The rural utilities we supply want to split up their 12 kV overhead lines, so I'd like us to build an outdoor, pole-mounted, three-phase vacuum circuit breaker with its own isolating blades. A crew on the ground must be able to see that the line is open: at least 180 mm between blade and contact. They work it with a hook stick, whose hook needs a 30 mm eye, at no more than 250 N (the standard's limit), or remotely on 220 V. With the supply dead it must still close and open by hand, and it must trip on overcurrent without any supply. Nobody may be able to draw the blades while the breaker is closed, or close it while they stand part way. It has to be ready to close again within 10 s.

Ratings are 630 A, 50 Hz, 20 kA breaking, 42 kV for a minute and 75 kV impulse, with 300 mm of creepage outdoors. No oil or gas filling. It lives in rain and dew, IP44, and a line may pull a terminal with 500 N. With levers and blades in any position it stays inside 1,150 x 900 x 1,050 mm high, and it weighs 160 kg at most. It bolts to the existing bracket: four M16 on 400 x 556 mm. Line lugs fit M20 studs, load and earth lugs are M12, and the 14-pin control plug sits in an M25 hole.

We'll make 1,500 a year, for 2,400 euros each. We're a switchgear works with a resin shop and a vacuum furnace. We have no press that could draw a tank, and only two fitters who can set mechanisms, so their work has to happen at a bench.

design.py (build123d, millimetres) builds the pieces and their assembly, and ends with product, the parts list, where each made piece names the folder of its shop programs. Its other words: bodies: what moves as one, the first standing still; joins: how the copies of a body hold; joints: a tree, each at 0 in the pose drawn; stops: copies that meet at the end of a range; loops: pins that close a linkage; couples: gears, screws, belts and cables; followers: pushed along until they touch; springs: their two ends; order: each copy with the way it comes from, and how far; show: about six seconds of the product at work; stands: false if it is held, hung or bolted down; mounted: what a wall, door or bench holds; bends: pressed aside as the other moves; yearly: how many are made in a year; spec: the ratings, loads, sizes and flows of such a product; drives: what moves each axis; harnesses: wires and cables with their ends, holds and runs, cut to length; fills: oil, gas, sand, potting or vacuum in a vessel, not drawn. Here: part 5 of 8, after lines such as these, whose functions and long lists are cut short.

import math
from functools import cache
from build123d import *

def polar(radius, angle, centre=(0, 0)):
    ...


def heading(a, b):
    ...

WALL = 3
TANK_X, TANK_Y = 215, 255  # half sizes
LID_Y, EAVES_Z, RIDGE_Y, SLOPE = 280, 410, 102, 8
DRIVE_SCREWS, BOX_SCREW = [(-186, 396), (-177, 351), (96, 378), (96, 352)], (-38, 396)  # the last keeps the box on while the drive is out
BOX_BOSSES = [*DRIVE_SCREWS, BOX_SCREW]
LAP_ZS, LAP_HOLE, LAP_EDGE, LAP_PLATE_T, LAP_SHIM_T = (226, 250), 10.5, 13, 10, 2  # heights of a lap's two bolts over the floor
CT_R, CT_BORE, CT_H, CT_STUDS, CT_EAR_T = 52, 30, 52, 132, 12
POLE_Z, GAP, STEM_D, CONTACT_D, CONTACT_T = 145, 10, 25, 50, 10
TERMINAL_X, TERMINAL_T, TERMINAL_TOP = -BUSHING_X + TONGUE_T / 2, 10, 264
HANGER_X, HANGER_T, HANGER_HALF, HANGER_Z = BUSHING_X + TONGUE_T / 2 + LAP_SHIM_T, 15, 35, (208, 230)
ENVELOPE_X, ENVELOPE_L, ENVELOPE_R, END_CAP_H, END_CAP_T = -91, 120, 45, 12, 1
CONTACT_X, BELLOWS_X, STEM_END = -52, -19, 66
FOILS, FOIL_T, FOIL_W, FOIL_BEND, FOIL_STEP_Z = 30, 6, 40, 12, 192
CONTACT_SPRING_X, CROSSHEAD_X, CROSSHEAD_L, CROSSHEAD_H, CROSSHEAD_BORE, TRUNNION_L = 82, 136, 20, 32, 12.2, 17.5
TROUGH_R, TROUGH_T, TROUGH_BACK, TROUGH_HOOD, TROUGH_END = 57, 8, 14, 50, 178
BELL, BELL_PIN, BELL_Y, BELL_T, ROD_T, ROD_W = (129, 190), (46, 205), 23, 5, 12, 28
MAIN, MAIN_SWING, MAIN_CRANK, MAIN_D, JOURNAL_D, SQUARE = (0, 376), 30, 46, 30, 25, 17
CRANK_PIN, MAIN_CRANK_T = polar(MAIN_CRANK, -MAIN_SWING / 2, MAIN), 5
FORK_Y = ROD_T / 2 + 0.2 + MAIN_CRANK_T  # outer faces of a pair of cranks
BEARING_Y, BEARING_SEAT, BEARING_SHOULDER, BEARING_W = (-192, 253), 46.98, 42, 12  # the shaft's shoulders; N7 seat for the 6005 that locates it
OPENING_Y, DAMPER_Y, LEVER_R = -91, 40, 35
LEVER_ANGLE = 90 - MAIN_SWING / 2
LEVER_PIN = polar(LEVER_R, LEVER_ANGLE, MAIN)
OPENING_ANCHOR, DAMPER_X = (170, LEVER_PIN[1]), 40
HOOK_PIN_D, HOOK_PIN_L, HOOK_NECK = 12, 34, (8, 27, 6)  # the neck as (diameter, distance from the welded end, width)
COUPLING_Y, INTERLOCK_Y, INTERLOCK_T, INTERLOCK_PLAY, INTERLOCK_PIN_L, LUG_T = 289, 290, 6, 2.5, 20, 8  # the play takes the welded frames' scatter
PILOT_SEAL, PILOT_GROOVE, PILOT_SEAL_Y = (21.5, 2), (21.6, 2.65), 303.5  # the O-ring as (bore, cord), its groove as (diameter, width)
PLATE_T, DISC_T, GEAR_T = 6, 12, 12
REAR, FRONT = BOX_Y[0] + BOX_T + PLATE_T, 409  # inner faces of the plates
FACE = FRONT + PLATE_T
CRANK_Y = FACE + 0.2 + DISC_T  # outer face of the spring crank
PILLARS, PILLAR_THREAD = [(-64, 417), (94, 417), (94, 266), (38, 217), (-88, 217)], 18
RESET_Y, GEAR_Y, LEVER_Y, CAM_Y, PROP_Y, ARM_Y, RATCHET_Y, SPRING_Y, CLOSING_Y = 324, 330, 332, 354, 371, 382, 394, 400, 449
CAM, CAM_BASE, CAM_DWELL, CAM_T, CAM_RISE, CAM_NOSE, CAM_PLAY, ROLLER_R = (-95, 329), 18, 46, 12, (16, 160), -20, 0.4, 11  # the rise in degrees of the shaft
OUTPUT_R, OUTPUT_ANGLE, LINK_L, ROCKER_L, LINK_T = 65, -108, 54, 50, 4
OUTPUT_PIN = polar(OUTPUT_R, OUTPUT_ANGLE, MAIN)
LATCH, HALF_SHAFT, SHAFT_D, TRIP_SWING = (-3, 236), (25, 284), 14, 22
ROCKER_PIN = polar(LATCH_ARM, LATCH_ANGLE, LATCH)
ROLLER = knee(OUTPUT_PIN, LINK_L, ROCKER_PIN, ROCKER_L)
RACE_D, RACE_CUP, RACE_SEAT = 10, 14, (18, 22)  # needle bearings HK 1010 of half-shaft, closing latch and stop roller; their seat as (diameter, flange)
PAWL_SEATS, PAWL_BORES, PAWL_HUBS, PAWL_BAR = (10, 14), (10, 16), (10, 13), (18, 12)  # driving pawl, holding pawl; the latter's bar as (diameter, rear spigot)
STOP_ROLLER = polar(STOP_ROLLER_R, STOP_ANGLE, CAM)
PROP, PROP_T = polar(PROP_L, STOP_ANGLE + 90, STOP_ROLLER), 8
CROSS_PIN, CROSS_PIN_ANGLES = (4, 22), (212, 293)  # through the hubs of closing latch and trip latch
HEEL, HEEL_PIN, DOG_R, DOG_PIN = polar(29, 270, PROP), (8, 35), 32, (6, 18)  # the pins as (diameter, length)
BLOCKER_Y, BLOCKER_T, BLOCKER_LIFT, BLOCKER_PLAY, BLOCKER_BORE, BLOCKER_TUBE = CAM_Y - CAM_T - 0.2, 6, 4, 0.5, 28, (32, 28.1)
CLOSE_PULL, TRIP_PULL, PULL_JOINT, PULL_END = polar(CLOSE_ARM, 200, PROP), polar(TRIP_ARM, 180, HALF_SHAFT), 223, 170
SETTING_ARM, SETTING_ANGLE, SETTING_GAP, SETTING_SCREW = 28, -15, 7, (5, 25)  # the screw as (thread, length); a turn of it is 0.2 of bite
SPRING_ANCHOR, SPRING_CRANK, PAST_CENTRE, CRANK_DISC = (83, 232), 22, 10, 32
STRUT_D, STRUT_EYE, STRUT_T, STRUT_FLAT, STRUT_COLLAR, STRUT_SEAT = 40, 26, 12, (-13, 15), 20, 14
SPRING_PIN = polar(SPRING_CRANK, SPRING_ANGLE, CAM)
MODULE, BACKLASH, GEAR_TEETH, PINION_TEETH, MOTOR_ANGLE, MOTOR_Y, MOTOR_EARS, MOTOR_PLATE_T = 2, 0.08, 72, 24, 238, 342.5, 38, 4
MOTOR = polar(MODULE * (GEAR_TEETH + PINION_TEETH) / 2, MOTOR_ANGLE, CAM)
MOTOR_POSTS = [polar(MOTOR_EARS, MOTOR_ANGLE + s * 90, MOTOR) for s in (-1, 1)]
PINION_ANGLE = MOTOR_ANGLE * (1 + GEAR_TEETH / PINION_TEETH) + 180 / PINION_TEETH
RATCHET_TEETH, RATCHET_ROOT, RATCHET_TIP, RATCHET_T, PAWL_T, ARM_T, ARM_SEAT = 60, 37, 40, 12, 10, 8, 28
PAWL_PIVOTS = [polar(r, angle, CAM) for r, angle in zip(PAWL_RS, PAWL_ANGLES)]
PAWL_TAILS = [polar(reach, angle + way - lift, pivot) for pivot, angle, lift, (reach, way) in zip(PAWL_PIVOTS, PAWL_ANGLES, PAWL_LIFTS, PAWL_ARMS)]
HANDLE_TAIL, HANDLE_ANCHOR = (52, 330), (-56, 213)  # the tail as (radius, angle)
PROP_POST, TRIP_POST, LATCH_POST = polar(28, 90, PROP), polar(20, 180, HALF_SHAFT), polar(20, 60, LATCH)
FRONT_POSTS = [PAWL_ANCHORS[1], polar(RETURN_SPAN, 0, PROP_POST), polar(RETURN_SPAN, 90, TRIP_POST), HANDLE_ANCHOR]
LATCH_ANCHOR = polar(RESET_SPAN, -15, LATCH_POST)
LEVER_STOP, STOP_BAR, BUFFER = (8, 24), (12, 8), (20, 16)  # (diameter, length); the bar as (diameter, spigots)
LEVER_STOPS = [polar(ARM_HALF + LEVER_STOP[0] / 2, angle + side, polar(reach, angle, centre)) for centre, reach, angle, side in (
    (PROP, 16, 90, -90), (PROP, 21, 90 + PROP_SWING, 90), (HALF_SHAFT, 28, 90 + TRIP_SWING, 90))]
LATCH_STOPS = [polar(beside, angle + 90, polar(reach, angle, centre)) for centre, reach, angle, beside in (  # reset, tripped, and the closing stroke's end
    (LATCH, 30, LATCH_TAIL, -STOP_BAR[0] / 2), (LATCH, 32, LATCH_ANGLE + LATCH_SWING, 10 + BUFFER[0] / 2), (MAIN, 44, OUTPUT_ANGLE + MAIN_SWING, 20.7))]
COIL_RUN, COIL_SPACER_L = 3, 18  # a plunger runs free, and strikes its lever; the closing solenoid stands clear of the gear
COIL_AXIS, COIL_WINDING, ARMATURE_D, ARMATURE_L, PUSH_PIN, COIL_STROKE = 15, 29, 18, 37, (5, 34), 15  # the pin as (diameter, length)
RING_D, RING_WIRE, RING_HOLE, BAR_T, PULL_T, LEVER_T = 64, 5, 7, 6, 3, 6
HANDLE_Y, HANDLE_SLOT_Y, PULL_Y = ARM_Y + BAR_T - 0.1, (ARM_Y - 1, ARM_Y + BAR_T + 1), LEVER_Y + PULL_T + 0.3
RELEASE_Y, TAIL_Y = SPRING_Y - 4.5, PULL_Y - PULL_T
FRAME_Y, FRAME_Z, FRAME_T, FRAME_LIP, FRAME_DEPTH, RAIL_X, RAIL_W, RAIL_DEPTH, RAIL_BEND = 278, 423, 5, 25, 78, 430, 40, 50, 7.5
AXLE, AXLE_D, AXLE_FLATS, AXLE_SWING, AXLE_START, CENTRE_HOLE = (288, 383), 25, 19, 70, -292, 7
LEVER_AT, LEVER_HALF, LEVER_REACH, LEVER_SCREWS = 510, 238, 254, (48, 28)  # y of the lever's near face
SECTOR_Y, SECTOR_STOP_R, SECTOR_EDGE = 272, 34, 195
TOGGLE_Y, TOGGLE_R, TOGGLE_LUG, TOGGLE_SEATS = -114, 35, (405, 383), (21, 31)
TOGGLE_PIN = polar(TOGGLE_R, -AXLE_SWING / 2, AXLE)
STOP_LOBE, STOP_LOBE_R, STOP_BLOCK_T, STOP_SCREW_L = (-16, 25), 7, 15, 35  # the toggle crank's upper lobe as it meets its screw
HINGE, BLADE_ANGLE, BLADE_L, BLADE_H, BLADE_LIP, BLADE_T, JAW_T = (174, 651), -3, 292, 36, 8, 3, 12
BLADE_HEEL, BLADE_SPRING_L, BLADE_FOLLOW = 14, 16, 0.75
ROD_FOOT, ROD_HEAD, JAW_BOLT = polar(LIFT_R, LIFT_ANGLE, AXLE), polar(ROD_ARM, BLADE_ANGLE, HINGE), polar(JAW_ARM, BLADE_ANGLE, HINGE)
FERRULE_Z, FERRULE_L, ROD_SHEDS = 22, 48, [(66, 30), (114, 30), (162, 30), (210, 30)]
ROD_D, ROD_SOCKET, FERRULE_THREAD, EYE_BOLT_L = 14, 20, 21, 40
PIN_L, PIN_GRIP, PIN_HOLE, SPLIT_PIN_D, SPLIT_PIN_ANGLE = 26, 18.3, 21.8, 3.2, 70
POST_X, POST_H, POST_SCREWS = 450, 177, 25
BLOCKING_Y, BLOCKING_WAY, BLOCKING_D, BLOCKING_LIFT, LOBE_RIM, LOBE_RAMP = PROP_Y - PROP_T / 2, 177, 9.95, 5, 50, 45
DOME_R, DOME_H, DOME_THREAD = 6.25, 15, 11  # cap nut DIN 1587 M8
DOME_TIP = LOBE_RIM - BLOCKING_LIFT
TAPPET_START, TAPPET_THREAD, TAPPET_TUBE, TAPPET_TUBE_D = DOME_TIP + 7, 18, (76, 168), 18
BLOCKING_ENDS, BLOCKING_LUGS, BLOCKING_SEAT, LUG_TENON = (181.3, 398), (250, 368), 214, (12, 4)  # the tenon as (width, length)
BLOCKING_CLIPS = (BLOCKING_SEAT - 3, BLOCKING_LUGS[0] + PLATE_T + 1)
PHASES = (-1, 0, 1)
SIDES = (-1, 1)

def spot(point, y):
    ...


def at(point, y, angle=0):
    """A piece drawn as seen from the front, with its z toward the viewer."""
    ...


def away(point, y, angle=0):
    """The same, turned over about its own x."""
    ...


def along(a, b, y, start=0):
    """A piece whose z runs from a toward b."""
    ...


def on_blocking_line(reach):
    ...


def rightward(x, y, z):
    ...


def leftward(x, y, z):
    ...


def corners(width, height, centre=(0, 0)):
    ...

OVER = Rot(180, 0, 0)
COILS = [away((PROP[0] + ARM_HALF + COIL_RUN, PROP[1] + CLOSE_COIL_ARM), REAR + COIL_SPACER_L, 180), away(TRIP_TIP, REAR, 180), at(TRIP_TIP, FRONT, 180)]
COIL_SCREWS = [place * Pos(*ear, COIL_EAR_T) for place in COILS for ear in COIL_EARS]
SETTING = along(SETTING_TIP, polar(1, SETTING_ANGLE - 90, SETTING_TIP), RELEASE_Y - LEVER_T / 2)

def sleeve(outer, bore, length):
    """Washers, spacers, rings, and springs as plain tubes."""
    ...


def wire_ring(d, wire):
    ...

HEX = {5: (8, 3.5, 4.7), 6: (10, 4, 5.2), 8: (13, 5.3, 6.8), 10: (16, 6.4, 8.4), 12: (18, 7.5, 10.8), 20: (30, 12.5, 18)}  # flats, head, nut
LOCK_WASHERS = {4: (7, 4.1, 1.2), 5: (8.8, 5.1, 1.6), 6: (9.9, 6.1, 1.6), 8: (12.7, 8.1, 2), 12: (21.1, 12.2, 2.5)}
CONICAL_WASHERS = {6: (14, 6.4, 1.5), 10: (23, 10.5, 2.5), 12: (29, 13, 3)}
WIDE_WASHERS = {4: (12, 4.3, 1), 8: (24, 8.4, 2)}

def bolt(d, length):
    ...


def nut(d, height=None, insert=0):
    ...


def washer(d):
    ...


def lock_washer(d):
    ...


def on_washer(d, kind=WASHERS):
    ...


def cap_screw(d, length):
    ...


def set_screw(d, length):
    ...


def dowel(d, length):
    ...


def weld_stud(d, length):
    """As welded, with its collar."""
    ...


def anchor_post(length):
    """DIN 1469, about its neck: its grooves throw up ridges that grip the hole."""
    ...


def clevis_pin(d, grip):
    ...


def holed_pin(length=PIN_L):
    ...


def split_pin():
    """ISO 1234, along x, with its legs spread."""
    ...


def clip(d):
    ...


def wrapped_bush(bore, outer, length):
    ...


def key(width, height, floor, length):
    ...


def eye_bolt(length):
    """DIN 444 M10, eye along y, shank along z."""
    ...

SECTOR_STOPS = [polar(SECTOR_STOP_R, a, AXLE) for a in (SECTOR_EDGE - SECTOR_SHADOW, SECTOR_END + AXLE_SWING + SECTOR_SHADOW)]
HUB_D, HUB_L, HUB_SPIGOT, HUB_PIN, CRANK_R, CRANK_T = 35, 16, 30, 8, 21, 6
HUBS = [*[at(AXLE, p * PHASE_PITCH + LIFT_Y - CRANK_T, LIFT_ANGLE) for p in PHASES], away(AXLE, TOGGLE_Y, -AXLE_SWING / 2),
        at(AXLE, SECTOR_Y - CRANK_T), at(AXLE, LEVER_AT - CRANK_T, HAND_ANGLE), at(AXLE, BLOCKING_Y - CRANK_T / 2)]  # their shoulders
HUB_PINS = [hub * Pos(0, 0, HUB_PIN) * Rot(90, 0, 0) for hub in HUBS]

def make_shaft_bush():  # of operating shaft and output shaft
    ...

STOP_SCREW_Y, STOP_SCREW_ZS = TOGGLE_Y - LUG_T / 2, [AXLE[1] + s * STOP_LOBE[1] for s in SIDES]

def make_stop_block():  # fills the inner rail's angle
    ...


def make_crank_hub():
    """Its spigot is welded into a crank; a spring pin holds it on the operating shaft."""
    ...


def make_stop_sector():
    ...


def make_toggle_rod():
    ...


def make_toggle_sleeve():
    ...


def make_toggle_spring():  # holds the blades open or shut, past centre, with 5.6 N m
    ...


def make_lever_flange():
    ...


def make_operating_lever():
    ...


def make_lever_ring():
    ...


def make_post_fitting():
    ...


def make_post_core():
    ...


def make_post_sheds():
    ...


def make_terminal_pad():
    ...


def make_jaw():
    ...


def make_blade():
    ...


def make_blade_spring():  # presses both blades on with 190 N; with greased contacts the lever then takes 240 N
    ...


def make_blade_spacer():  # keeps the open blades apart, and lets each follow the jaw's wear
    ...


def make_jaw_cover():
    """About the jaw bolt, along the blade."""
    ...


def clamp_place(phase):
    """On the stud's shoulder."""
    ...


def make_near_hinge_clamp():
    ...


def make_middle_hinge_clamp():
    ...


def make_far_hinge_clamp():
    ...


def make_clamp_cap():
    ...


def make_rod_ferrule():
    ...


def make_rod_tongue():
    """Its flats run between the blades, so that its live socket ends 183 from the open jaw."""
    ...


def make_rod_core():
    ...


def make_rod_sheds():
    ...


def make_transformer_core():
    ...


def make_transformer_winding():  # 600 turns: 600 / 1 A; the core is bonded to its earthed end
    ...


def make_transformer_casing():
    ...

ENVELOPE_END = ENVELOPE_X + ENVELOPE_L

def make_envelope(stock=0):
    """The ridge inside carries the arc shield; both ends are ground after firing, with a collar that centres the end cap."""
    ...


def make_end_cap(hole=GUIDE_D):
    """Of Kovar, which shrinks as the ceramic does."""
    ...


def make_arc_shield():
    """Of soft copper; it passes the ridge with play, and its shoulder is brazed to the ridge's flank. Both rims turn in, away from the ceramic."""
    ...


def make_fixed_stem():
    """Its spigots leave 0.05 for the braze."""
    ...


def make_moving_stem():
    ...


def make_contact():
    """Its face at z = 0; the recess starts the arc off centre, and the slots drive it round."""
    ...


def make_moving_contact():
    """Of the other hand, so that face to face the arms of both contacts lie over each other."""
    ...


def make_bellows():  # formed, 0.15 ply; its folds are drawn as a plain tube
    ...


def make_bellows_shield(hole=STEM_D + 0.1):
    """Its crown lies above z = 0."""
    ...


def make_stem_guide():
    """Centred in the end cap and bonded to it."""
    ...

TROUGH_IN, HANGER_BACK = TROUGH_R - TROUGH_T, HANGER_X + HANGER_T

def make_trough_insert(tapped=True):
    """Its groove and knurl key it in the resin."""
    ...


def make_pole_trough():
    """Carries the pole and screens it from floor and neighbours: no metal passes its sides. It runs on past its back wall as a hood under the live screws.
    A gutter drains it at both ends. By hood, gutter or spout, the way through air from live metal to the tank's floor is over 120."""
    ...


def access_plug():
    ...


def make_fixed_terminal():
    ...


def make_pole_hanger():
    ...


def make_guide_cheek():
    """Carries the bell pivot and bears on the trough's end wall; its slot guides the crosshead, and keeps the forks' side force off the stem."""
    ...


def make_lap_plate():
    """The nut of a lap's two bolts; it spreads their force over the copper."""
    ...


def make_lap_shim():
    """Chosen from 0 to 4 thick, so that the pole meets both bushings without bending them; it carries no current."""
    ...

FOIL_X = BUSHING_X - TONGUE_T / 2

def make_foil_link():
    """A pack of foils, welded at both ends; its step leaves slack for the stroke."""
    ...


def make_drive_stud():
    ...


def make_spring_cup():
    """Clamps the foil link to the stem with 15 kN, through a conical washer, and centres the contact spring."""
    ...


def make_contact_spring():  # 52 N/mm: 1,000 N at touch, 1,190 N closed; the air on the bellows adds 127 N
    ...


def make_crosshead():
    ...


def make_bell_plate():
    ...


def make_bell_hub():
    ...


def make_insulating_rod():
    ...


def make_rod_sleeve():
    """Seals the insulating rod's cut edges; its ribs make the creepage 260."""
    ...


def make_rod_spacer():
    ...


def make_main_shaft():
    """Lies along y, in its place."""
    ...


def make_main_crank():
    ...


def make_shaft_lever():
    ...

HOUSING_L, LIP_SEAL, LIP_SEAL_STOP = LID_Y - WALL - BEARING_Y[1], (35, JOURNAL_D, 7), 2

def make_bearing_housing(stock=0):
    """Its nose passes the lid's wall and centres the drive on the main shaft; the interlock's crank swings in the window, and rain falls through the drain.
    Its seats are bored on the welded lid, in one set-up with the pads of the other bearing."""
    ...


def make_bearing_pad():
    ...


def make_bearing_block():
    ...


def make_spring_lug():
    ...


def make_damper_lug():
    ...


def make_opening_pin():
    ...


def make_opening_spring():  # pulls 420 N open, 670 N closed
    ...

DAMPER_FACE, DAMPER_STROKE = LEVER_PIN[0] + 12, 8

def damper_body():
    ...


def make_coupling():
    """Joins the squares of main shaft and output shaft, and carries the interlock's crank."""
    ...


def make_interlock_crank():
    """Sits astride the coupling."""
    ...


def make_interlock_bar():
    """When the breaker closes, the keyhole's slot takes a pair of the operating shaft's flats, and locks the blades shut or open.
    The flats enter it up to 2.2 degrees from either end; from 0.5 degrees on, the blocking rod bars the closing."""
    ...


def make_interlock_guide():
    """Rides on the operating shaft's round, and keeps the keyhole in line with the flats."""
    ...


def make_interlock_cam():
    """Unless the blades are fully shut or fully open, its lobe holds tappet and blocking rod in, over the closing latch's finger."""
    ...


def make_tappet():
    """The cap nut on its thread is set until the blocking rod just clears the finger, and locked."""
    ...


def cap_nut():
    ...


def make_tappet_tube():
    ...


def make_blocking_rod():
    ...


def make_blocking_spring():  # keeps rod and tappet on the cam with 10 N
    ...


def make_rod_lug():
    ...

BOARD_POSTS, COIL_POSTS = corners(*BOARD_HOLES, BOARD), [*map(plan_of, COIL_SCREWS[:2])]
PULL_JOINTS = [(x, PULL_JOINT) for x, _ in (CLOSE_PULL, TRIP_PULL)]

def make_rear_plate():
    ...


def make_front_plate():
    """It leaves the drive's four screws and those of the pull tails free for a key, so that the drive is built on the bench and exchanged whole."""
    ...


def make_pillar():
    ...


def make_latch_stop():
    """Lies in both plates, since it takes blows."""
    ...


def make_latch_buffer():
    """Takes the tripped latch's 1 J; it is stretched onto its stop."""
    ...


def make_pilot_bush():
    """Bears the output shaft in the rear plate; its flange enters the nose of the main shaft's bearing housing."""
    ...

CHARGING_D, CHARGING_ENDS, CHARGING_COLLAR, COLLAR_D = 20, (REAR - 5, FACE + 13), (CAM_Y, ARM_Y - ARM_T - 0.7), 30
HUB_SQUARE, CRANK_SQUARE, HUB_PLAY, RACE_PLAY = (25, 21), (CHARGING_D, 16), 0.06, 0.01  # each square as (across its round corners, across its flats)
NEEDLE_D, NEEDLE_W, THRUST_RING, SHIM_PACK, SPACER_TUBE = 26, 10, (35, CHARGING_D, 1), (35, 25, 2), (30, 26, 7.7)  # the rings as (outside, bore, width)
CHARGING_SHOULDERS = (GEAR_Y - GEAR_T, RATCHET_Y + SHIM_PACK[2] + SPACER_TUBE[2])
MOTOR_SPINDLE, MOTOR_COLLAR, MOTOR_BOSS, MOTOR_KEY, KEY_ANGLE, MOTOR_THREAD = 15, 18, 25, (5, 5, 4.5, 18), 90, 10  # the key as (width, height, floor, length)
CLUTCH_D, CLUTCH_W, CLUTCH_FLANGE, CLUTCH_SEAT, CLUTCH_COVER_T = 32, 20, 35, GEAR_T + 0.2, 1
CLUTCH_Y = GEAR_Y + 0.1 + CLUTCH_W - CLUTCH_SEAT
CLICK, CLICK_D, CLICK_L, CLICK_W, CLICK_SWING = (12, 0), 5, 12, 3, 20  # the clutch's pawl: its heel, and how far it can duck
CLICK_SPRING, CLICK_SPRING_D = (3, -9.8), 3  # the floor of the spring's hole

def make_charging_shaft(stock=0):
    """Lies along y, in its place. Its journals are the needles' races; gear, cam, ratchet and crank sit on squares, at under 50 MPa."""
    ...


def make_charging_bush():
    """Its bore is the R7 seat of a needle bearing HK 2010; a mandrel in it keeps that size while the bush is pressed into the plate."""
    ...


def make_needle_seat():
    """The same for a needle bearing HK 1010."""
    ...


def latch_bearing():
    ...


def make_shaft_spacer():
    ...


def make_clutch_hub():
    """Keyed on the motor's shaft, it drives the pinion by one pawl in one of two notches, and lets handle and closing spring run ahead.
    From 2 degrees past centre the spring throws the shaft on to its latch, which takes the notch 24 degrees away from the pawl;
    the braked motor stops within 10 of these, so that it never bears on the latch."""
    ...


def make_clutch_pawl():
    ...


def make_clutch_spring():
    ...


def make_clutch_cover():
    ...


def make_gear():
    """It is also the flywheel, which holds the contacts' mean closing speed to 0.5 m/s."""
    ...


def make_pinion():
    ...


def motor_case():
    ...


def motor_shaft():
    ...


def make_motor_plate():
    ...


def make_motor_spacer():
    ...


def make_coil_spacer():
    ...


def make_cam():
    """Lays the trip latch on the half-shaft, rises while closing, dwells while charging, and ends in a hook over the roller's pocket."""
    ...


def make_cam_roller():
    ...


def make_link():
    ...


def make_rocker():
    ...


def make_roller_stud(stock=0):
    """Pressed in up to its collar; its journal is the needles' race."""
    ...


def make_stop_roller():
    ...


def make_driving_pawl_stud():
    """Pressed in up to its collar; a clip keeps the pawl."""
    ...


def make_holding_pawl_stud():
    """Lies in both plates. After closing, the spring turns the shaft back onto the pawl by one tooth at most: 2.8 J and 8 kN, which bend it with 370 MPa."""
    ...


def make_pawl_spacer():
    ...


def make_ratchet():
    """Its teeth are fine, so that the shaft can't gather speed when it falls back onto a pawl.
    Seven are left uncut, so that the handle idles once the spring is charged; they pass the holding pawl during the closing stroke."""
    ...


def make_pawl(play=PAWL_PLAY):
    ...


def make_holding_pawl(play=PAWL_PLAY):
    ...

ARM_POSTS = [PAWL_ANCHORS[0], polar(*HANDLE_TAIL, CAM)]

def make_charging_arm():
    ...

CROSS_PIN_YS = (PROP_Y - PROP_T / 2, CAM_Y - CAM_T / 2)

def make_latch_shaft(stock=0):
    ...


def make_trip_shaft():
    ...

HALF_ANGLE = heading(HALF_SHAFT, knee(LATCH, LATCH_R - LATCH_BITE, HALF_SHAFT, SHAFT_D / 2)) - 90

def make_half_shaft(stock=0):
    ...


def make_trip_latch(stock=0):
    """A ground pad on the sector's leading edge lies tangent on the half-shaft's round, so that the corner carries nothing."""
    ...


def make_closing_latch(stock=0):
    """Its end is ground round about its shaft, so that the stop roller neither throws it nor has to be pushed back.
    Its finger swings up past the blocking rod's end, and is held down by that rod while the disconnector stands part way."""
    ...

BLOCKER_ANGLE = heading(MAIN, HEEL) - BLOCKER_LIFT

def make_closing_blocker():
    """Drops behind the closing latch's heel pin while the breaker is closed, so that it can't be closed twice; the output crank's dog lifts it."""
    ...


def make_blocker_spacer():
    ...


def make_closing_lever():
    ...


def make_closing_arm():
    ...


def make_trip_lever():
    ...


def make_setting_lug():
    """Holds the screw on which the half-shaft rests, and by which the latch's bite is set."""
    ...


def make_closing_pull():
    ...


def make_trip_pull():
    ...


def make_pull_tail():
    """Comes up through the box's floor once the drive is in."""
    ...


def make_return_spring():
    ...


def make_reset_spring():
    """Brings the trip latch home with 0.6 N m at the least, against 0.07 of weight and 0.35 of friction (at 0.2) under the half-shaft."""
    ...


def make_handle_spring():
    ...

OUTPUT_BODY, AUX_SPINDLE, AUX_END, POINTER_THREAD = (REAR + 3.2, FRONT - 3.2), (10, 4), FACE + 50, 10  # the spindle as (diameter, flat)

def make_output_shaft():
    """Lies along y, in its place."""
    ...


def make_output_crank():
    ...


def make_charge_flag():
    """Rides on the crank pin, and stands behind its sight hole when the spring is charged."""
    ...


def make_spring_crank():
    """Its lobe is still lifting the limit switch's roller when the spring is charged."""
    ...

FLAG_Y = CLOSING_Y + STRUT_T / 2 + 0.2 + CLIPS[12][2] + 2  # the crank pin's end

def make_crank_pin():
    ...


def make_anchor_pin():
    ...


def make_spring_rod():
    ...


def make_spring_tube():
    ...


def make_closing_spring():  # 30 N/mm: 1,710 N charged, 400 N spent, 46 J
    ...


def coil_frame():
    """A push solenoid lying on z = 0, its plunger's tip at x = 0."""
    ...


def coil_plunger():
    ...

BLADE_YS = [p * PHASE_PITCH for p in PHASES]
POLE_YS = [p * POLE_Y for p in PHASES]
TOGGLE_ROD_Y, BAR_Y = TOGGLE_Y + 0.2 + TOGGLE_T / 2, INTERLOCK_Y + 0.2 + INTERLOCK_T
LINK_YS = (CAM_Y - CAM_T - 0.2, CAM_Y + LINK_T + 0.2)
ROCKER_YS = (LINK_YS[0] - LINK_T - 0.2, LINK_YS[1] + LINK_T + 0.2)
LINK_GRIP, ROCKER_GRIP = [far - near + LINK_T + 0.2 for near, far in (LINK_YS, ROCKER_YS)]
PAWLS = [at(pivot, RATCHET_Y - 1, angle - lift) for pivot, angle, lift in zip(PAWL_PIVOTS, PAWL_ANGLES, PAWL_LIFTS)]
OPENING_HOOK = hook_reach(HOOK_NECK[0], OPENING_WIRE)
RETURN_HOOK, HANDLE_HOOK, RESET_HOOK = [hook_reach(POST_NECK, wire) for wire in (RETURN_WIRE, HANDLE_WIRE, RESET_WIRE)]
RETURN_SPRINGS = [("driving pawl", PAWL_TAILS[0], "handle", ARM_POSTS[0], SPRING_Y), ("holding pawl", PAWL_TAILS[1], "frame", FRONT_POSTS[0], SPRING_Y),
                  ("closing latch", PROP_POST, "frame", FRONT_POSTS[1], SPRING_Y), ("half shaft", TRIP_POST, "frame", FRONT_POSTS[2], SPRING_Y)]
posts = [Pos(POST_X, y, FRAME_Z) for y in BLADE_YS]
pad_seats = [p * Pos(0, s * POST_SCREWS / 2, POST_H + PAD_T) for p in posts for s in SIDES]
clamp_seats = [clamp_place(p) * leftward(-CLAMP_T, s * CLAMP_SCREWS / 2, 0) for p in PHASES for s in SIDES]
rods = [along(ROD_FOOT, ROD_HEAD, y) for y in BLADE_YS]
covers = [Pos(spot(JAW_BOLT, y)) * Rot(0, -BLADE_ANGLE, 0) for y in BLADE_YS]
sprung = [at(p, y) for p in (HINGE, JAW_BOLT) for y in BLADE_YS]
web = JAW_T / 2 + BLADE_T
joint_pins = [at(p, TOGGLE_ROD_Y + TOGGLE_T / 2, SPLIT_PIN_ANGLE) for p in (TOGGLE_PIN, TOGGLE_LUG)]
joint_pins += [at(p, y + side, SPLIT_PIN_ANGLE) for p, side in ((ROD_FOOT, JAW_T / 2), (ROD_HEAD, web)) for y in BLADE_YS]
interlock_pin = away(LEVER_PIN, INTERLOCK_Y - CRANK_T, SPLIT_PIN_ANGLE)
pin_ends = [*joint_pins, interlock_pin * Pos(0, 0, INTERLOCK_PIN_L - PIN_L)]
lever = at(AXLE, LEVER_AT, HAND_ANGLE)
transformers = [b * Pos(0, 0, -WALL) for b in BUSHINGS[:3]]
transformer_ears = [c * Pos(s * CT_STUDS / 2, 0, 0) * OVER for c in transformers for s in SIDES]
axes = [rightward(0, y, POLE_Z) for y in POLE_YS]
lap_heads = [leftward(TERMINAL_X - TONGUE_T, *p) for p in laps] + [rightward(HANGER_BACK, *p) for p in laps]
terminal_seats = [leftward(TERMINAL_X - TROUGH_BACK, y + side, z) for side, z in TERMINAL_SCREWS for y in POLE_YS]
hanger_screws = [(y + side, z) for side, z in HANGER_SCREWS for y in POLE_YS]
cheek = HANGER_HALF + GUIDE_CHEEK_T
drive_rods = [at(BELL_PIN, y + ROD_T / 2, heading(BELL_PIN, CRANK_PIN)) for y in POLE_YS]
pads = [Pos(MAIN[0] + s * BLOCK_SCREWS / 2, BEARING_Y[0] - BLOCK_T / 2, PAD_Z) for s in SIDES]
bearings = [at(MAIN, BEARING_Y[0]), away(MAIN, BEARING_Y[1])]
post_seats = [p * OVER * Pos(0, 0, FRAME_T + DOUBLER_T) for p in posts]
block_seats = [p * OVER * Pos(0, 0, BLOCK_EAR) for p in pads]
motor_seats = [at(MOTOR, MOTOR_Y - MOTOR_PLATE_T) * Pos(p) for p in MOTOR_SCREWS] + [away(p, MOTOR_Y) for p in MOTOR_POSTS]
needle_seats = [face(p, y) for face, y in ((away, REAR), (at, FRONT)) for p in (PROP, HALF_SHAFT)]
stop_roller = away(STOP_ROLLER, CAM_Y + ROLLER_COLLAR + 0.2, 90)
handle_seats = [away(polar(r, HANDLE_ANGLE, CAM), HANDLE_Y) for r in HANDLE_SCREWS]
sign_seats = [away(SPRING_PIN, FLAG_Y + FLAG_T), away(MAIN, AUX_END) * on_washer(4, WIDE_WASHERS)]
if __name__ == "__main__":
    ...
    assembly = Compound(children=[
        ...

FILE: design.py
        at((TANK_X, 0), STOP_SCREW_Y + STOP_BLOCK_T / 2) * make_stop_block(),  # Stop block-1
        *[rightward(AXLE[0] + STOP_LOBE[0] - STOP_LOBE_R - HEX[8][1], STOP_SCREW_Y, z) * bolt(8, STOP_SCREW_L) for z in STOP_SCREW_ZS],  # Stop screw
        *[rightward(TANK_X + FRAME_LIP, STOP_SCREW_Y, z) * nut(8) for z in STOP_SCREW_ZS],  # Stop nut
        at(AXLE, SECTOR_Y) * make_stop_sector(),  # Stop sector-1
        *[at(p, FRAME_Y - FRAME_T) * cap_screw(8, 16) for p in SECTOR_STOPS],  # Sector stop
        *[away(p, FRAME_Y) * nut(8, insert=2.4) for p in SECTOR_STOPS],  # Sector stop nut
        *[p * make_crank_hub() for p in HUBS],  # Crank hub
        *[p * Pos(0, 0, -HUB_D / 2) * dowel(6, HUB_D) for p in HUB_PINS],  # Hub pin
        along(TOGGLE_PIN, TOGGLE_LUG, TOGGLE_ROD_Y) * make_toggle_rod(),  # Toggle rod-1
        along(TOGGLE_LUG, TOGGLE_PIN, TOGGLE_ROD_Y) * make_toggle_sleeve(),  # Toggle sleeve-1
        along(TOGGLE_PIN, TOGGLE_LUG, TOGGLE_ROD_Y, TOGGLE_SEATS[0]) * make_toggle_spring(),  # Toggle spring-1
        *[p * holed_pin() for p in joint_pins[:2]],  # Toggle pin
        lever * make_lever_flange(),  # Lever flange-1
        lever * Pos(0, 0, -BAR_T) * make_operating_lever(),  # Operating lever-1
        *[lever * Pos(s * LEVER_REACH, 0, -BAR_T / 2) * make_lever_ring() for s in SIDES],  # Lever ring
        *[lever * Pos(*p, CRANK_T) * bolt(6, 12) for p in corners(*LEVER_SCREWS)],  # Lever screw

        *[p * end * make_post_fitting() for end in (Pos(0, 0, 0), Pos(0, 0, POST_H) * OVER) for p in posts],  # Post fitting
        *[p * make_post_core() for p in posts],  # Post core
        *[p * make_post_sheds() for p in posts],  # Post sheds
        *[p * lock_washer(12) for p in post_seats],  # Post washer
        *[p * on_washer(12, LOCK_WASHERS) * Rot(0, 0, 30) * bolt(12, 30) for p in post_seats],  # Post bolt
        *[p * Pos(0, 0, POST_H) * make_terminal_pad() for p in posts],  # Terminal pad
        *[p * Pos(0, 0, POST_H) * make_jaw() for p in posts],  # Jaw
        *[p * lock_washer(6) for p in pad_seats],  # Pad washer
        *[p * on_washer(6, LOCK_WASHERS) * cap_screw(6, 16) for p in pad_seats],  # Pad screw
        clamp_place(-1) * make_near_hinge_clamp(),  # Near hinge clamp-1
        clamp_place(0) * make_middle_hinge_clamp(),  # Middle hinge clamp-1
        clamp_place(1) * make_far_hinge_clamp(),  # Far hinge clamp-1
        *[clamp_place(p) * make_clamp_cap() for p in PHASES],  # Clamp cap
        *[p * sleeve(*CONICAL_WASHERS[6]) for p in clamp_seats],  # Clamp washer
        *[p * on_washer(6, CONICAL_WASHERS) * bolt(6, 30) for p in clamp_seats],  # Clamp screw
        *[face(HINGE, y, BLADE_ANGLE) * Pos(0, 0, JAW_T / 2) * make_blade() for face in (at, away) for y in BLADE_YS],  # Blade
        *[p * Pos(0, 0, -web) * OVER * bolt(10, 50) for p in sprung],  # Blade bolt
        *[p * Pos(0, 0, web) * make_blade_spring() for p in sprung],  # Blade spring
        *[p * Pos(0, 0, web + BLADE_SPRING_L) * washer(10) for p in sprung],  # Blade washer
        *[p * Pos(0, 0, web + BLADE_SPRING_L) * on_washer(10) * nut(10, insert=3) for p in sprung],  # Blade nut
        *[p * Pos(0, 0, -JAW_T / 2) * make_blade_spacer() for p in sprung[3:]],  # Blade spacer
        covers[0] * make_jaw_cover(),  # Red cover-1
        covers[1] * make_jaw_cover(),  # Green cover-1
        covers[2] * make_jaw_cover(),  # Yellow cover-1
        *[r * make_rod_core() for r in rods],  # Rod core
        *[r * Pos(0, 0, FERRULE_Z) * make_rod_ferrule() for r in rods],  # Rod ferrule
        *[along(ROD_HEAD, ROD_FOOT, y) * make_rod_tongue() for y in BLADE_YS],  # Rod tongue
        *[r * make_rod_sheds() for r in rods],  # Rod sheds
        *[r * eye_bolt(EYE_BOLT_L) for r in rods],  # Lower eye
        *[r * Pos(0, 0, FERRULE_Z) * OVER * nut(10, 5) for r in rods],  # Eye lock nut
        *[p * holed_pin() for p in joint_pins[2:5]],  # Lift pin
        *[p * holed_pin() for p in joint_pins[5:]],  # Blade pin
        *[p * Pos(0, 0, PIN_GRIP) * washer(10) for p in pin_ends],  # Pin washer
        *[p * Pos(0, 0, PIN_HOLE) * split_pin() for p in pin_ends],  # Split pin

        *[c * make_transformer_core() for c in transformers],  # Transformer core
        *[c * make_transformer_winding() for c in transformers],  # Transformer winding
        *[c * make_transformer_casing() for c in transformers],  # Transformer casing
        *[e * weld_stud(8, 25) for e in transformer_ears],  # Transformer stud
        *[e * Pos(0, 0, CT_EAR_T) * washer(8) for e in transformer_ears],  # Transformer washer
        *[e * Pos(0, 0, CT_EAR_T) * on_washer(8) * nut(8, insert=2.4) for e in transformer_ears],  # Transformer nut

        *[a * Pos(0, 0, ENVELOPE_X) * make_envelope() for a in axes],  # Envelope
        *[a * end * make_end_cap() for end in (Pos(0, 0, ENVELOPE_X) * OVER, Pos(0, 0, ENVELOPE_END)) for a in axes],  # End cap
        *[a * Pos(0, 0, ENVELOPE_X) * make_arc_shield() for a in axes],  # Arc shield
        *[a * Pos(0, 0, ENVELOPE_X - END_CAP_H + END_CAP_T) * sleeve(50, 40, 1) for a in axes],  # Getter
        *[a * make_fixed_stem() for a in axes],  # Fixed stem
        *[a * make_moving_stem() for a in axes],  # Moving stem
        *[a * Pos(0, 0, CONTACT_X) * OVER * make_contact() for a in axes],  # Contact
        *[a * Pos(0, 0, CONTACT_X + GAP) * make_moving_contact() for a in axes],  # Moving contact
        *[a * Pos(0, 0, BELLOWS_X) * make_bellows() for a in axes],  # Bellows
        *[a * Pos(0, 0, BELLOWS_X) * OVER * make_bellows_shield() for a in axes],  # Bellows shield
        *[a * Pos(0, 0, ENVELOPE_END + END_CAP_H) * make_stem_guide() for a in axes],  # Stem guide
        *[Pos(0, y, 0) * make_pole_trough() for y in POLE_YS],  # Pole trough
        *[rightward(HANGER_BACK, *p) * make_trough_insert() for p in hanger_screws],  # Trough insert
        *[a * Pos(0, 0, TROUGH_END) * access_plug() for a in axes],  # Access plug
        *[Pos(TERMINAL_X, y, 0) * make_fixed_terminal() for y in POLE_YS],  # Fixed terminal
        *[leftward(TERMINAL_X, y, POLE_Z) * sleeve(*CONICAL_WASHERS[12]) for y in POLE_YS],  # Stem washer
        *[leftward(TERMINAL_X, y, POLE_Z) * on_washer(12, CONICAL_WASHERS) * bolt(12, 35) for y in POLE_YS],  # Stem bolt
        *[p * sleeve(*WIDE_WASHERS[8]) for p in terminal_seats],  # Pole washer
        *[p * on_washer(8, WIDE_WASHERS) * bolt(8, 25) for p in terminal_seats],  # Terminal screw
        *[Pos(HANGER_X, y, 0) * make_pole_hanger() for y in POLE_YS],  # Pole hanger
        *[leftward(HANGER_X, *p) * cap_screw(8, 25) for p in hanger_screws],  # Hanger screw
        *[at((0, 0), y + face) * make_guide_cheek() for face in (-HANGER_HALF, cheek) for y in POLE_YS],  # Guide cheek
        *[Pos(0, y, 0) * make_foil_link() for y in POLE_YS],  # Foil link
        *[p * sleeve(*CONICAL_WASHERS[10]) for p in lap_heads],  # Lap washer
        *[p * on_washer(10, CONICAL_WASHERS) * bolt(10, 40) for p in lap_heads[:6]],  # Line lap bolt
        *[p * on_washer(10, CONICAL_WASHERS) * bolt(10, 50) for p in lap_heads[6:]],  # Load lap bolt
        *[Pos(x, y, 0) * make_lap_plate() for x in (TERMINAL_X + TERMINAL_T, FOIL_X - FOIL_T - LAP_PLATE_T) for y in POLE_YS],  # Lap plate
        *[Pos(HANGER_X - LAP_SHIM_T, y, 0) * make_lap_shim() for y in POLE_YS],  # Lap shim
        *[a * Pos(0, 0, STEM_END + FOIL_T) * sleeve(*CONICAL_WASHERS[12]) for a in axes],  # Cup washer
        *[a * make_drive_stud() for a in axes],  # Drive stud
        *[a * Rot(0, 0, 30) * make_spring_cup() for a in axes],  # Spring cup
        *[a * Pos(0, 0, CONTACT_SPRING_X) * make_contact_spring() for a in axes],  # Contact spring
        *[Pos(CROSSHEAD_X, y, POLE_Z) * make_crosshead() for y in POLE_YS],  # Crosshead
        *[a * Pos(0, 0, CROSSHEAD_X + CROSSHEAD_L / 2) * nut(12, insert=3.6) for a in axes],  # Wipe nut
        *[at(BELL, y + face) * make_bell_plate() for face in (-BELL_Y, BELL_Y + BELL_T) for y in POLE_YS],  # Bell plate
        *[at(BELL, y + HANGER_HALF - 0.3) * make_bell_hub() for y in POLE_YS],  # Bell hub
        *[at(BELL, y + cheek) * clevis_pin(12, 2 * cheek + 0.2) for y in POLE_YS],  # Bell pivot
        *[at(BELL, y - cheek - 0.2, -90) * clip(12) for y in POLE_YS],  # Bell pivot clip
        *[p * make_insulating_rod() for p in drive_rods],  # Insulating rod
        *[p * make_rod_sleeve() for p in drive_rods],  # Rod sleeve
        *[face(BELL_PIN, y) * Pos(0, 0, ROD_T / 2 + 0.15) * make_rod_spacer() for face in (at, away) for y in POLE_YS],  # Rod spacer
        *[at(BELL_PIN, y + BELL_Y + BELL_T) * clevis_pin(10, 2 * (BELL_Y + BELL_T) + 0.2) for y in POLE_YS],  # Bell pin
        *[at(BELL_PIN, y - BELL_Y - BELL_T - 0.2, -90) * clip(10) for y in POLE_YS],  # Bell clip
        *[at(CRANK_PIN, y + FORK_Y) * clevis_pin(10, 2 * FORK_Y + 0.2) for y in POLE_YS],  # Rod pin
        *[at(CRANK_PIN, y - FORK_Y - 0.2, 90) * clip(10) for y in POLE_YS],  # Rod clip

        Pos(spot(MAIN, 0)) * make_main_shaft(),  # Main shaft-1
        *[at(MAIN, y + face, -MAIN_SWING / 2) * make_main_crank() for y in POLE_YS for face in (MAIN_CRANK_T - FORK_Y, FORK_Y)],  # Main crank
        *[at(MAIN, y, LEVER_ANGLE) * make_shaft_lever() for y in (OPENING_Y - 17, DAMPER_Y + 5)],  # Shaft lever
        at(MAIN, LID_Y - WALL) * make_bearing_housing(),  # Bearing housing-1
        at(MAIN, LID_Y - WALL - LIP_SEAL_STOP) * sleeve(*LIP_SEAL),  # Lip seal-1
        *[p * make_bearing_pad() for p in pads],  # Bearing pad
        at(MAIN, BEARING_Y[0]) * make_bearing_block(),  # Bearing block-1
        *[p * lock_washer(8) for p in block_seats],  # Block washer
        *[p * on_washer(8, LOCK_WASHERS) * cap_screw(8, 25) for p in block_seats],  # Block screw
        *[p * sleeve(47, 32.6, BEARING_W) for p in bearings],  # Bearing outer ring
        *[p * sleeve(32, JOURNAL_D, BEARING_W) for p in bearings],  # Bearing inner ring
        at(OPENING_ANCHOR, OPENING_Y + HOOK_NECK[1]) * make_spring_lug(),  # Spring lug-1
        *[p * make_opening_pin() for p in (away(LEVER_PIN, OPENING_Y - HOOK_NECK[1]), at(OPENING_ANCHOR, OPENING_Y + HOOK_NECK[1]))],  # Opening pin
        along(LEVER_PIN, OPENING_ANCHOR, OPENING_Y, -OPENING_HOOK) * make_opening_spring(),  # Opening spring-1
        Pos(DAMPER_X, DAMPER_Y, LEVER_PIN[1]) * Plane.YZ.location * make_damper_lug(),  # Damper lug-1
        rightward(DAMPER_FACE, DAMPER_Y, LEVER_PIN[1]) * damper_body(),  # Damper body-1
        rightward(DAMPER_FACE, DAMPER_Y, LEVER_PIN[1]) * dowel(6, 30),  # Damper plunger-1
        rightward(DAMPER_X + LUG_T, DAMPER_Y, LEVER_PIN[1]) * Rot(0, 0, 30) * nut(20, 10),  # Damper nut-1
        at(MAIN, COUPLING_Y) * make_coupling(),  # Coupling-1
        at(MAIN, INTERLOCK_Y, LEVER_ANGLE) * make_interlock_crank(),  # Interlock crank-1
        at((0, 0), BAR_Y) * make_interlock_bar(),  # Interlock bar-1
        at((0, 0), BAR_Y + LUG_T) * make_interlock_guide(),  # Interlock guide-1
        at(LEVER_PIN, BAR_Y) * wrapped_bush(10, 12, INTERLOCK_T),  # Interlock bush-1
        interlock_pin * holed_pin(INTERLOCK_PIN_L),  # Interlock pin-1
        at(AXLE, BLOCKING_Y + CRANK_T / 2) * make_interlock_cam(),  # Interlock cam-1
        on_blocking_line(TAPPET_TUBE[0]) * make_tappet_tube(),  # Tappet tube-1
        on_blocking_line(0) * make_tappet(),  # Tappet-1
        on_blocking_line(DOME_TIP + DOME_H) * OVER * cap_nut(),  # Tappet cap-1
        on_blocking_line(DOME_TIP + DOME_H) * nut(8, 4),  # Tappet nut-1
        on_blocking_line(0) * make_blocking_rod(),  # Blocking rod-1
        *[on_blocking_line(reach) * make_rod_lug() for reach in BLOCKING_LUGS],  # Rod lug
        *[on_blocking_line(reach) * wrapped_bush(10, 12, PLATE_T) for reach in (*BLOCKING_LUGS, TAPPET_TUBE[0], TAPPET_TUBE[1] - PLATE_T)],  # Rod bush
        *[on_blocking_line(reach) * Rot(0, 0, 90) * clip(10) for reach in BLOCKING_CLIPS],  # Blocking clip
        on_blocking_line(BLOCKING_SEAT) * OVER * washer(10),  # Blocking washer-1
        on_blocking_line(BLOCKING_SEAT) * make_blocking_spring(),  # Blocking spring-1

        at((0, 0), REAR) * make_rear_plate(),  # Rear plate-1
        at((0, 0), FACE) * make_front_plate(),  # Front plate-1
        *[away(p, REAR - PLATE_T * (p == BOX_SCREW)) * cap_screw(10, 25) for p in BOX_BOSSES],  # Box screw
        *[away(p, REAR) * make_pillar() for p in PILLARS],  # Pillar
        *[away(p, FACE) * lock_washer(8) for p in PILLARS],  # Pillar washer
        *[away(p, FACE) * on_washer(8, LOCK_WASHERS) * cap_screw(8, 20) for p in PILLARS],  # Pillar screw
        *[p * make_charging_bush() for p in (away(CAM, REAR), at(CAM, FRONT))],  # Charging bush
        at(MAIN, FRONT) * make_shaft_bush(),  # Output bush-1
        away(MAIN, REAR) * make_pilot_bush(),  # Pilot bush-1
        at(MAIN, PILOT_SEAL_Y) * wire_ring(sum(PILOT_SEAL), PILOT_SEAL[1]),  # Pilot seal-1

        *[at(LATCH, y) * wrapped_bush(10, 12, PLATE_T) for y in (REAR, FACE)],  # Latch bush
        *[p * make_needle_seat() for p in needle_seats],  # Needle seat
        *[p * latch_bearing() for p in (*[seat * Pos(0, 0, -PLATE_T) for seat in needle_seats], stop_roller)],  # Latch bearing
        Pos(spot(CAM, 0)) * make_charging_shaft(),  # Charging shaft-1
        *[p * sleeve(NEEDLE_D, CHARGING_D + 0.03, NEEDLE_W) for p in (away(CAM, REAR - PLATE_T), at(CAM, FACE))],  # Needle bearing
        *[away(CAM, y + SHIM_PACK[2]) * make_shaft_spacer() for y in (GEAR_Y, RATCHET_Y)],  # Shaft spacer
        *[p * sleeve(*SHIM_PACK) for p in (away(CAM, GEAR_Y), at(CAM, CAM_Y - CAM_T), away(CAM, RATCHET_Y))],  # Shim pack
        *[face(CAM, y) * sleeve(*THRUST_RING) for face, y in zip((at, away), CHARGING_SHOULDERS)],  # Thrust ring
        at(CAM, GEAR_Y) * make_gear(),  # Gear-1
        at(MOTOR, GEAR_Y, PINION_ANGLE) * make_pinion(),  # Pinion-1
        at(MOTOR, CLUTCH_Y) * make_clutch_hub(),  # Clutch hub-1
        at(MOTOR, GEAR_Y) * Pos(CLICK) * make_clutch_pawl(),  # Clutch pawl-1
        at(MOTOR, GEAR_Y) * rightward(*CLICK_SPRING, GEAR_T / 2) * make_clutch_spring(),  # Clutch spring-1
        at(MOTOR, CLUTCH_Y - CLUTCH_W) * make_clutch_cover(),  # Clutch cover-1
        at(MOTOR, CLUTCH_Y - CLUTCH_W / 2, KEY_ANGLE) * key(*MOTOR_KEY),  # Motor key-1
        at(MOTOR, CLUTCH_Y - CLUTCH_W - CLUTCH_COVER_T, -90) * clip(MOTOR_SPINDLE),  # Motor clip-1
        at(MOTOR, MOTOR_Y) * motor_case(),  # Motor case-1
        at(MOTOR, MOTOR_Y) * motor_shaft(),  # Motor shaft-1
        at(MOTOR, MOTOR_Y) * make_motor_plate(),  # Motor plate-1
        *[p * lock_washer(5) for p in motor_seats],  # Motor washer
        *[p * on_washer(5, LOCK_WASHERS) * cap_screw(5, 12) for p in motor_seats[:4]],  # Motor screw
        *[away(p, REAR) * make_motor_spacer() for p in MOTOR_POSTS],  # Motor spacer
        *[p * on_washer(5, LOCK_WASHERS) * cap_screw(5, 12) for p in motor_seats[4:]],  # Motor plate screw
        at(CAM, CAM_Y) * make_cam(),  # Cam-1
        away(STOP_ROLLER, CAM_Y) * make_roller_stud(),  # Roller stud-1
        stop_roller * make_stop_roller(),  # Stop roller-1
        stop_roller * Pos(0, 0, NEEDLE_W + 0.2) * clip(RACE_D),  # Roller clip-1
        at(CAM, RATCHET_Y) * make_ratchet(),  # Ratchet-1
        at(CAM, ARM_Y - 0.1) * make_charging_arm(),  # Charging arm-1
        at(CAM, ARM_Y - 0.1) * wrapped_bush(HUB_SQUARE[0], ARM_SEAT, ARM_T),  # Arm bush-1
        *[p * lock_washer(6) for p in handle_seats],  # Handle washer
        *[p * on_washer(6, LOCK_WASHERS) * cap_screw(6, 16) for p in handle_seats],  # Handle screw
        PAWLS[0] * make_pawl(),  # Pawl-1
        PAWLS[1] * make_holding_pawl(),  # Holding pawl-1
        away(PAWL_PIVOTS[0], ARM_Y - 0.1) * make_driving_pawl_stud(),  # Driving pawl stud-1
        at(PAWL_PIVOTS[1], FRONT) * make_holding_pawl_stud(),  # Holding pawl stud-1
        at(PAWL_PIVOTS[1], FRONT) * make_pawl_spacer(),  # Pawl spacer-1
        away(PAWL_PIVOTS[0], ARM_Y + PAWL_T + 1.1, 90) * clip(PAWL_BORES[0]),  # Pawl clip-1
        *[away(p, SPRING_Y) * anchor_post(20) for p in PAWL_TAILS],  # Pawl post
        *[away(p, SPRING_Y) * anchor_post(30) for p in ARM_POSTS],  # Arm post
        *[at(p, SPRING_Y) * anchor_post(18) for p in FRONT_POSTS],  # Front post
        away(PROP_POST, SPRING_Y) * anchor_post(40),  # Closing post-1
        away(TRIP_POST, SPRING_Y) * anchor_post(20),  # Trip post-1
        at(LATCH_POST, RESET_Y) * anchor_post(30),  # Latch post-1
        away(LATCH_ANCHOR, RESET_Y) * anchor_post(20),  # Rear post-1
        *[along(a, b, y, -RETURN_HOOK) * make_return_spring() for _, a, _, b, y in RETURN_SPRINGS],  # Return spring
        along(LATCH_POST, LATCH_ANCHOR, RESET_Y, -RESET_HOOK) * make_reset_spring(),  # Reset spring-1
        along(ARM_POSTS[1], HANDLE_ANCHOR, SPRING_Y, -HANDLE_HOOK) * make_handle_spring(),  # Handle spring-1
        at(PROP, FRONT, CROSS_PIN_ANGLES[0]) * make_latch_shaft(),  # Latch shaft-1
        at(LATCH, FRONT, CROSS_PIN_ANGLES[1]) * make_trip_shaft(),  # Trip shaft-1
        *[at(*p) * leftward(CROSS_PIN[1] / 2, 0, 0) * dowel(*CROSS_PIN) for p in zip((PROP, LATCH), CROSS_PIN_YS, CROSS_PIN_ANGLES)],  # Cross pin
        at(PROP, PROP_Y) * make_closing_latch(),  # Closing latch-1
        at(HEEL, PROP_Y) * dowel(*HEEL_PIN),  # Heel pin-1
        at(MAIN, BLOCKER_Y, BLOCKER_ANGLE) * make_closing_blocker(),  # Closing blocker-1
        away(MAIN, OUTPUT_BODY[0] - 0.1) * make_blocker_spacer(),  # Blocker spacer-1
        at(polar(DOG_R, OUTPUT_ANGLE, MAIN), CAM_Y) * dowel(*DOG_PIN),  # Blocker dog-1
        at(PROP, LEVER_Y) * make_closing_lever(),  # Closing lever-1
        at(PROP, REAR + COIL_SPACER_L + COIL_AXIS + LEVER_T / 2) * make_closing_arm(),  # Closing arm-1
        at(HALF_SHAFT, FRONT, HALF_ANGLE) * make_half_shaft(),  # Half shaft-1
        *[at(HALF_SHAFT, y) * make_trip_lever() for y in (LEVER_Y, RELEASE_Y)],  # Trip lever
        SETTING * Pos(0, 0, SETTING_GAP) * make_setting_lug(),  # Setting lug-1
        SETTING * Pos(0, 0, SETTING_SCREW[1]) * set_screw(*SETTING_SCREW),  # Setting screw-1
        SETTING * Pos(0, 0, SETTING_GAP + PLATE_T) * nut(SETTING_SCREW[0]),  # Setting nut-1
        at(LATCH, CAM_Y) * make_trip_latch(),  # Trip latch-1
        *[away(p, REAR - PLATE_T) * dowel(*LEVER_STOP) for p in LEVER_STOPS],  # Lever stop
        *[at(p, FRONT) * make_latch_stop() for p in LATCH_STOPS],  # Latch stop
        at(LATCH_STOPS[1], CAM_Y + (BUFFER[1] - CAM_T) / 2) * make_latch_buffer(),  # Latch buffer-1
        at(CLOSE_PULL, PULL_Y, -90) * make_closing_pull(),  # Closing pull-1
        at(TRIP_PULL, PULL_Y, -90) * make_trip_pull(),  # Trip pull-1
        *[at(p, TAIL_Y, -90) * make_pull_tail() for p in PULL_JOINTS],  # Pull tail
        *[away(p, PULL_Y) * cap_screw(4, 10) for p in PULL_JOINTS],  # Tail screw
        *[at(p, PULL_Y + 0.2) * clevis_pin(6, PULL_T + LEVER_T + 0.7) for p in (CLOSE_PULL, TRIP_PULL)],  # Pull pin
        *[at(p, LEVER_Y - LEVER_T - 0.2, 90) * clip(6) for p in (CLOSE_PULL, TRIP_PULL)],  # Pull clip
        *[away(p, REAR) * make_coil_spacer() for p in COIL_POSTS],  # Coil spacer
        *[c * coil_frame() for c in COILS[:2]],  # Coil
        COILS[2] * coil_frame(),  # Release coil-1
        *[c * leftward(0, 0, COIL_AXIS) * coil_plunger() for c in COILS[:2]],  # Coil plunger
        COILS[2] * leftward(0, 0, COIL_AXIS) * coil_plunger(),  # Release plunger-1
        *[p * lock_washer(4) for p in COIL_SCREWS],  # Coil washer
        *[p * on_washer(4, LOCK_WASHERS) * cap_screw(4, 10) for p in COIL_SCREWS],  # Coil screw
        at(ROLLER, CAM_Y) * make_cam_roller(),  # Cam roller-1
        *[at(ROLLER, y, heading(ROLLER, OUTPUT_PIN)) * make_link() for y in LINK_YS],  # Link
        *[at(ROLLER, y, heading(ROLLER, ROCKER_PIN)) * make_rocker() for y in ROCKER_YS],  # Rocker
        *[at(ROCKER_PIN, y - k) * washer(10) for y in LINK_YS for k in (0, 2)],  # Rocker washer
        *[away(p, ROCKER_YS[0] - LINK_T) * clevis_pin(10, ROCKER_GRIP) for p in (ROLLER, ROCKER_PIN)],  # Rocker pin
        *[away(p, ROCKER_YS[0] - LINK_T + ROCKER_GRIP) * clip(10) for p in (ROLLER, ROCKER_PIN)],  # Rocker clip
        away(OUTPUT_PIN, LINK_YS[0] - LINK_T) * clevis_pin(10, LINK_GRIP),  # Link pin-1
        away(OUTPUT_PIN, LINK_YS[0] - LINK_T + LINK_GRIP, 180) * clip(10),  # Link clip-1
        Pos(spot(MAIN, 0)) * make_output_shaft(),  # Output shaft-1
        at(MAIN, CAM_Y, OUTPUT_ANGLE) * make_output_crank(),  # Output crank-1
        at(CAM, CRANK_Y) * make_spring_crank(),  # Spring crank-1
        leftward(CAM[0] - (CRANK_SQUARE[1] - HUB_PLAY) / 2 - 20, CRANK_Y - DISC_T / 2, CAM[1]) * set_screw(6, 20),  # Crank screw-1
        away(SPRING_PIN, CRANK_Y) * make_crank_pin(),  # Crank pin-1
        away(SPRING_ANCHOR, FACE) * make_anchor_pin(),  # Anchor pin-1
        along(SPRING_PIN, SPRING_ANCHOR, CLOSING_Y) * make_spring_rod(),  # Spring rod-1
        along(SPRING_ANCHOR, SPRING_PIN, CLOSING_Y) * make_spring_tube(),  # Spring tube-1
        along(SPRING_PIN, SPRING_ANCHOR, CLOSING_Y, STRUT_COLLAR) * make_closing_spring(),  # Closing spring-1
        *[at(p, CLOSING_Y + STRUT_T / 2) * wrapped_bush(12, STRUT_SEAT, STRUT_T) for p in (SPRING_PIN, SPRING_ANCHOR)],  # Eye bush
        *[away(p, CLOSING_Y + STRUT_T / 2 + 0.2, -90) * clip(12) for p in (SPRING_PIN, SPRING_ANCHOR)],  # Eye clip
        away(SPRING_PIN, FLAG_Y) * make_charge_flag(),  # Charge flag-1
        *[p * lock_washer(4) for p in sign_seats],  # Sign washer
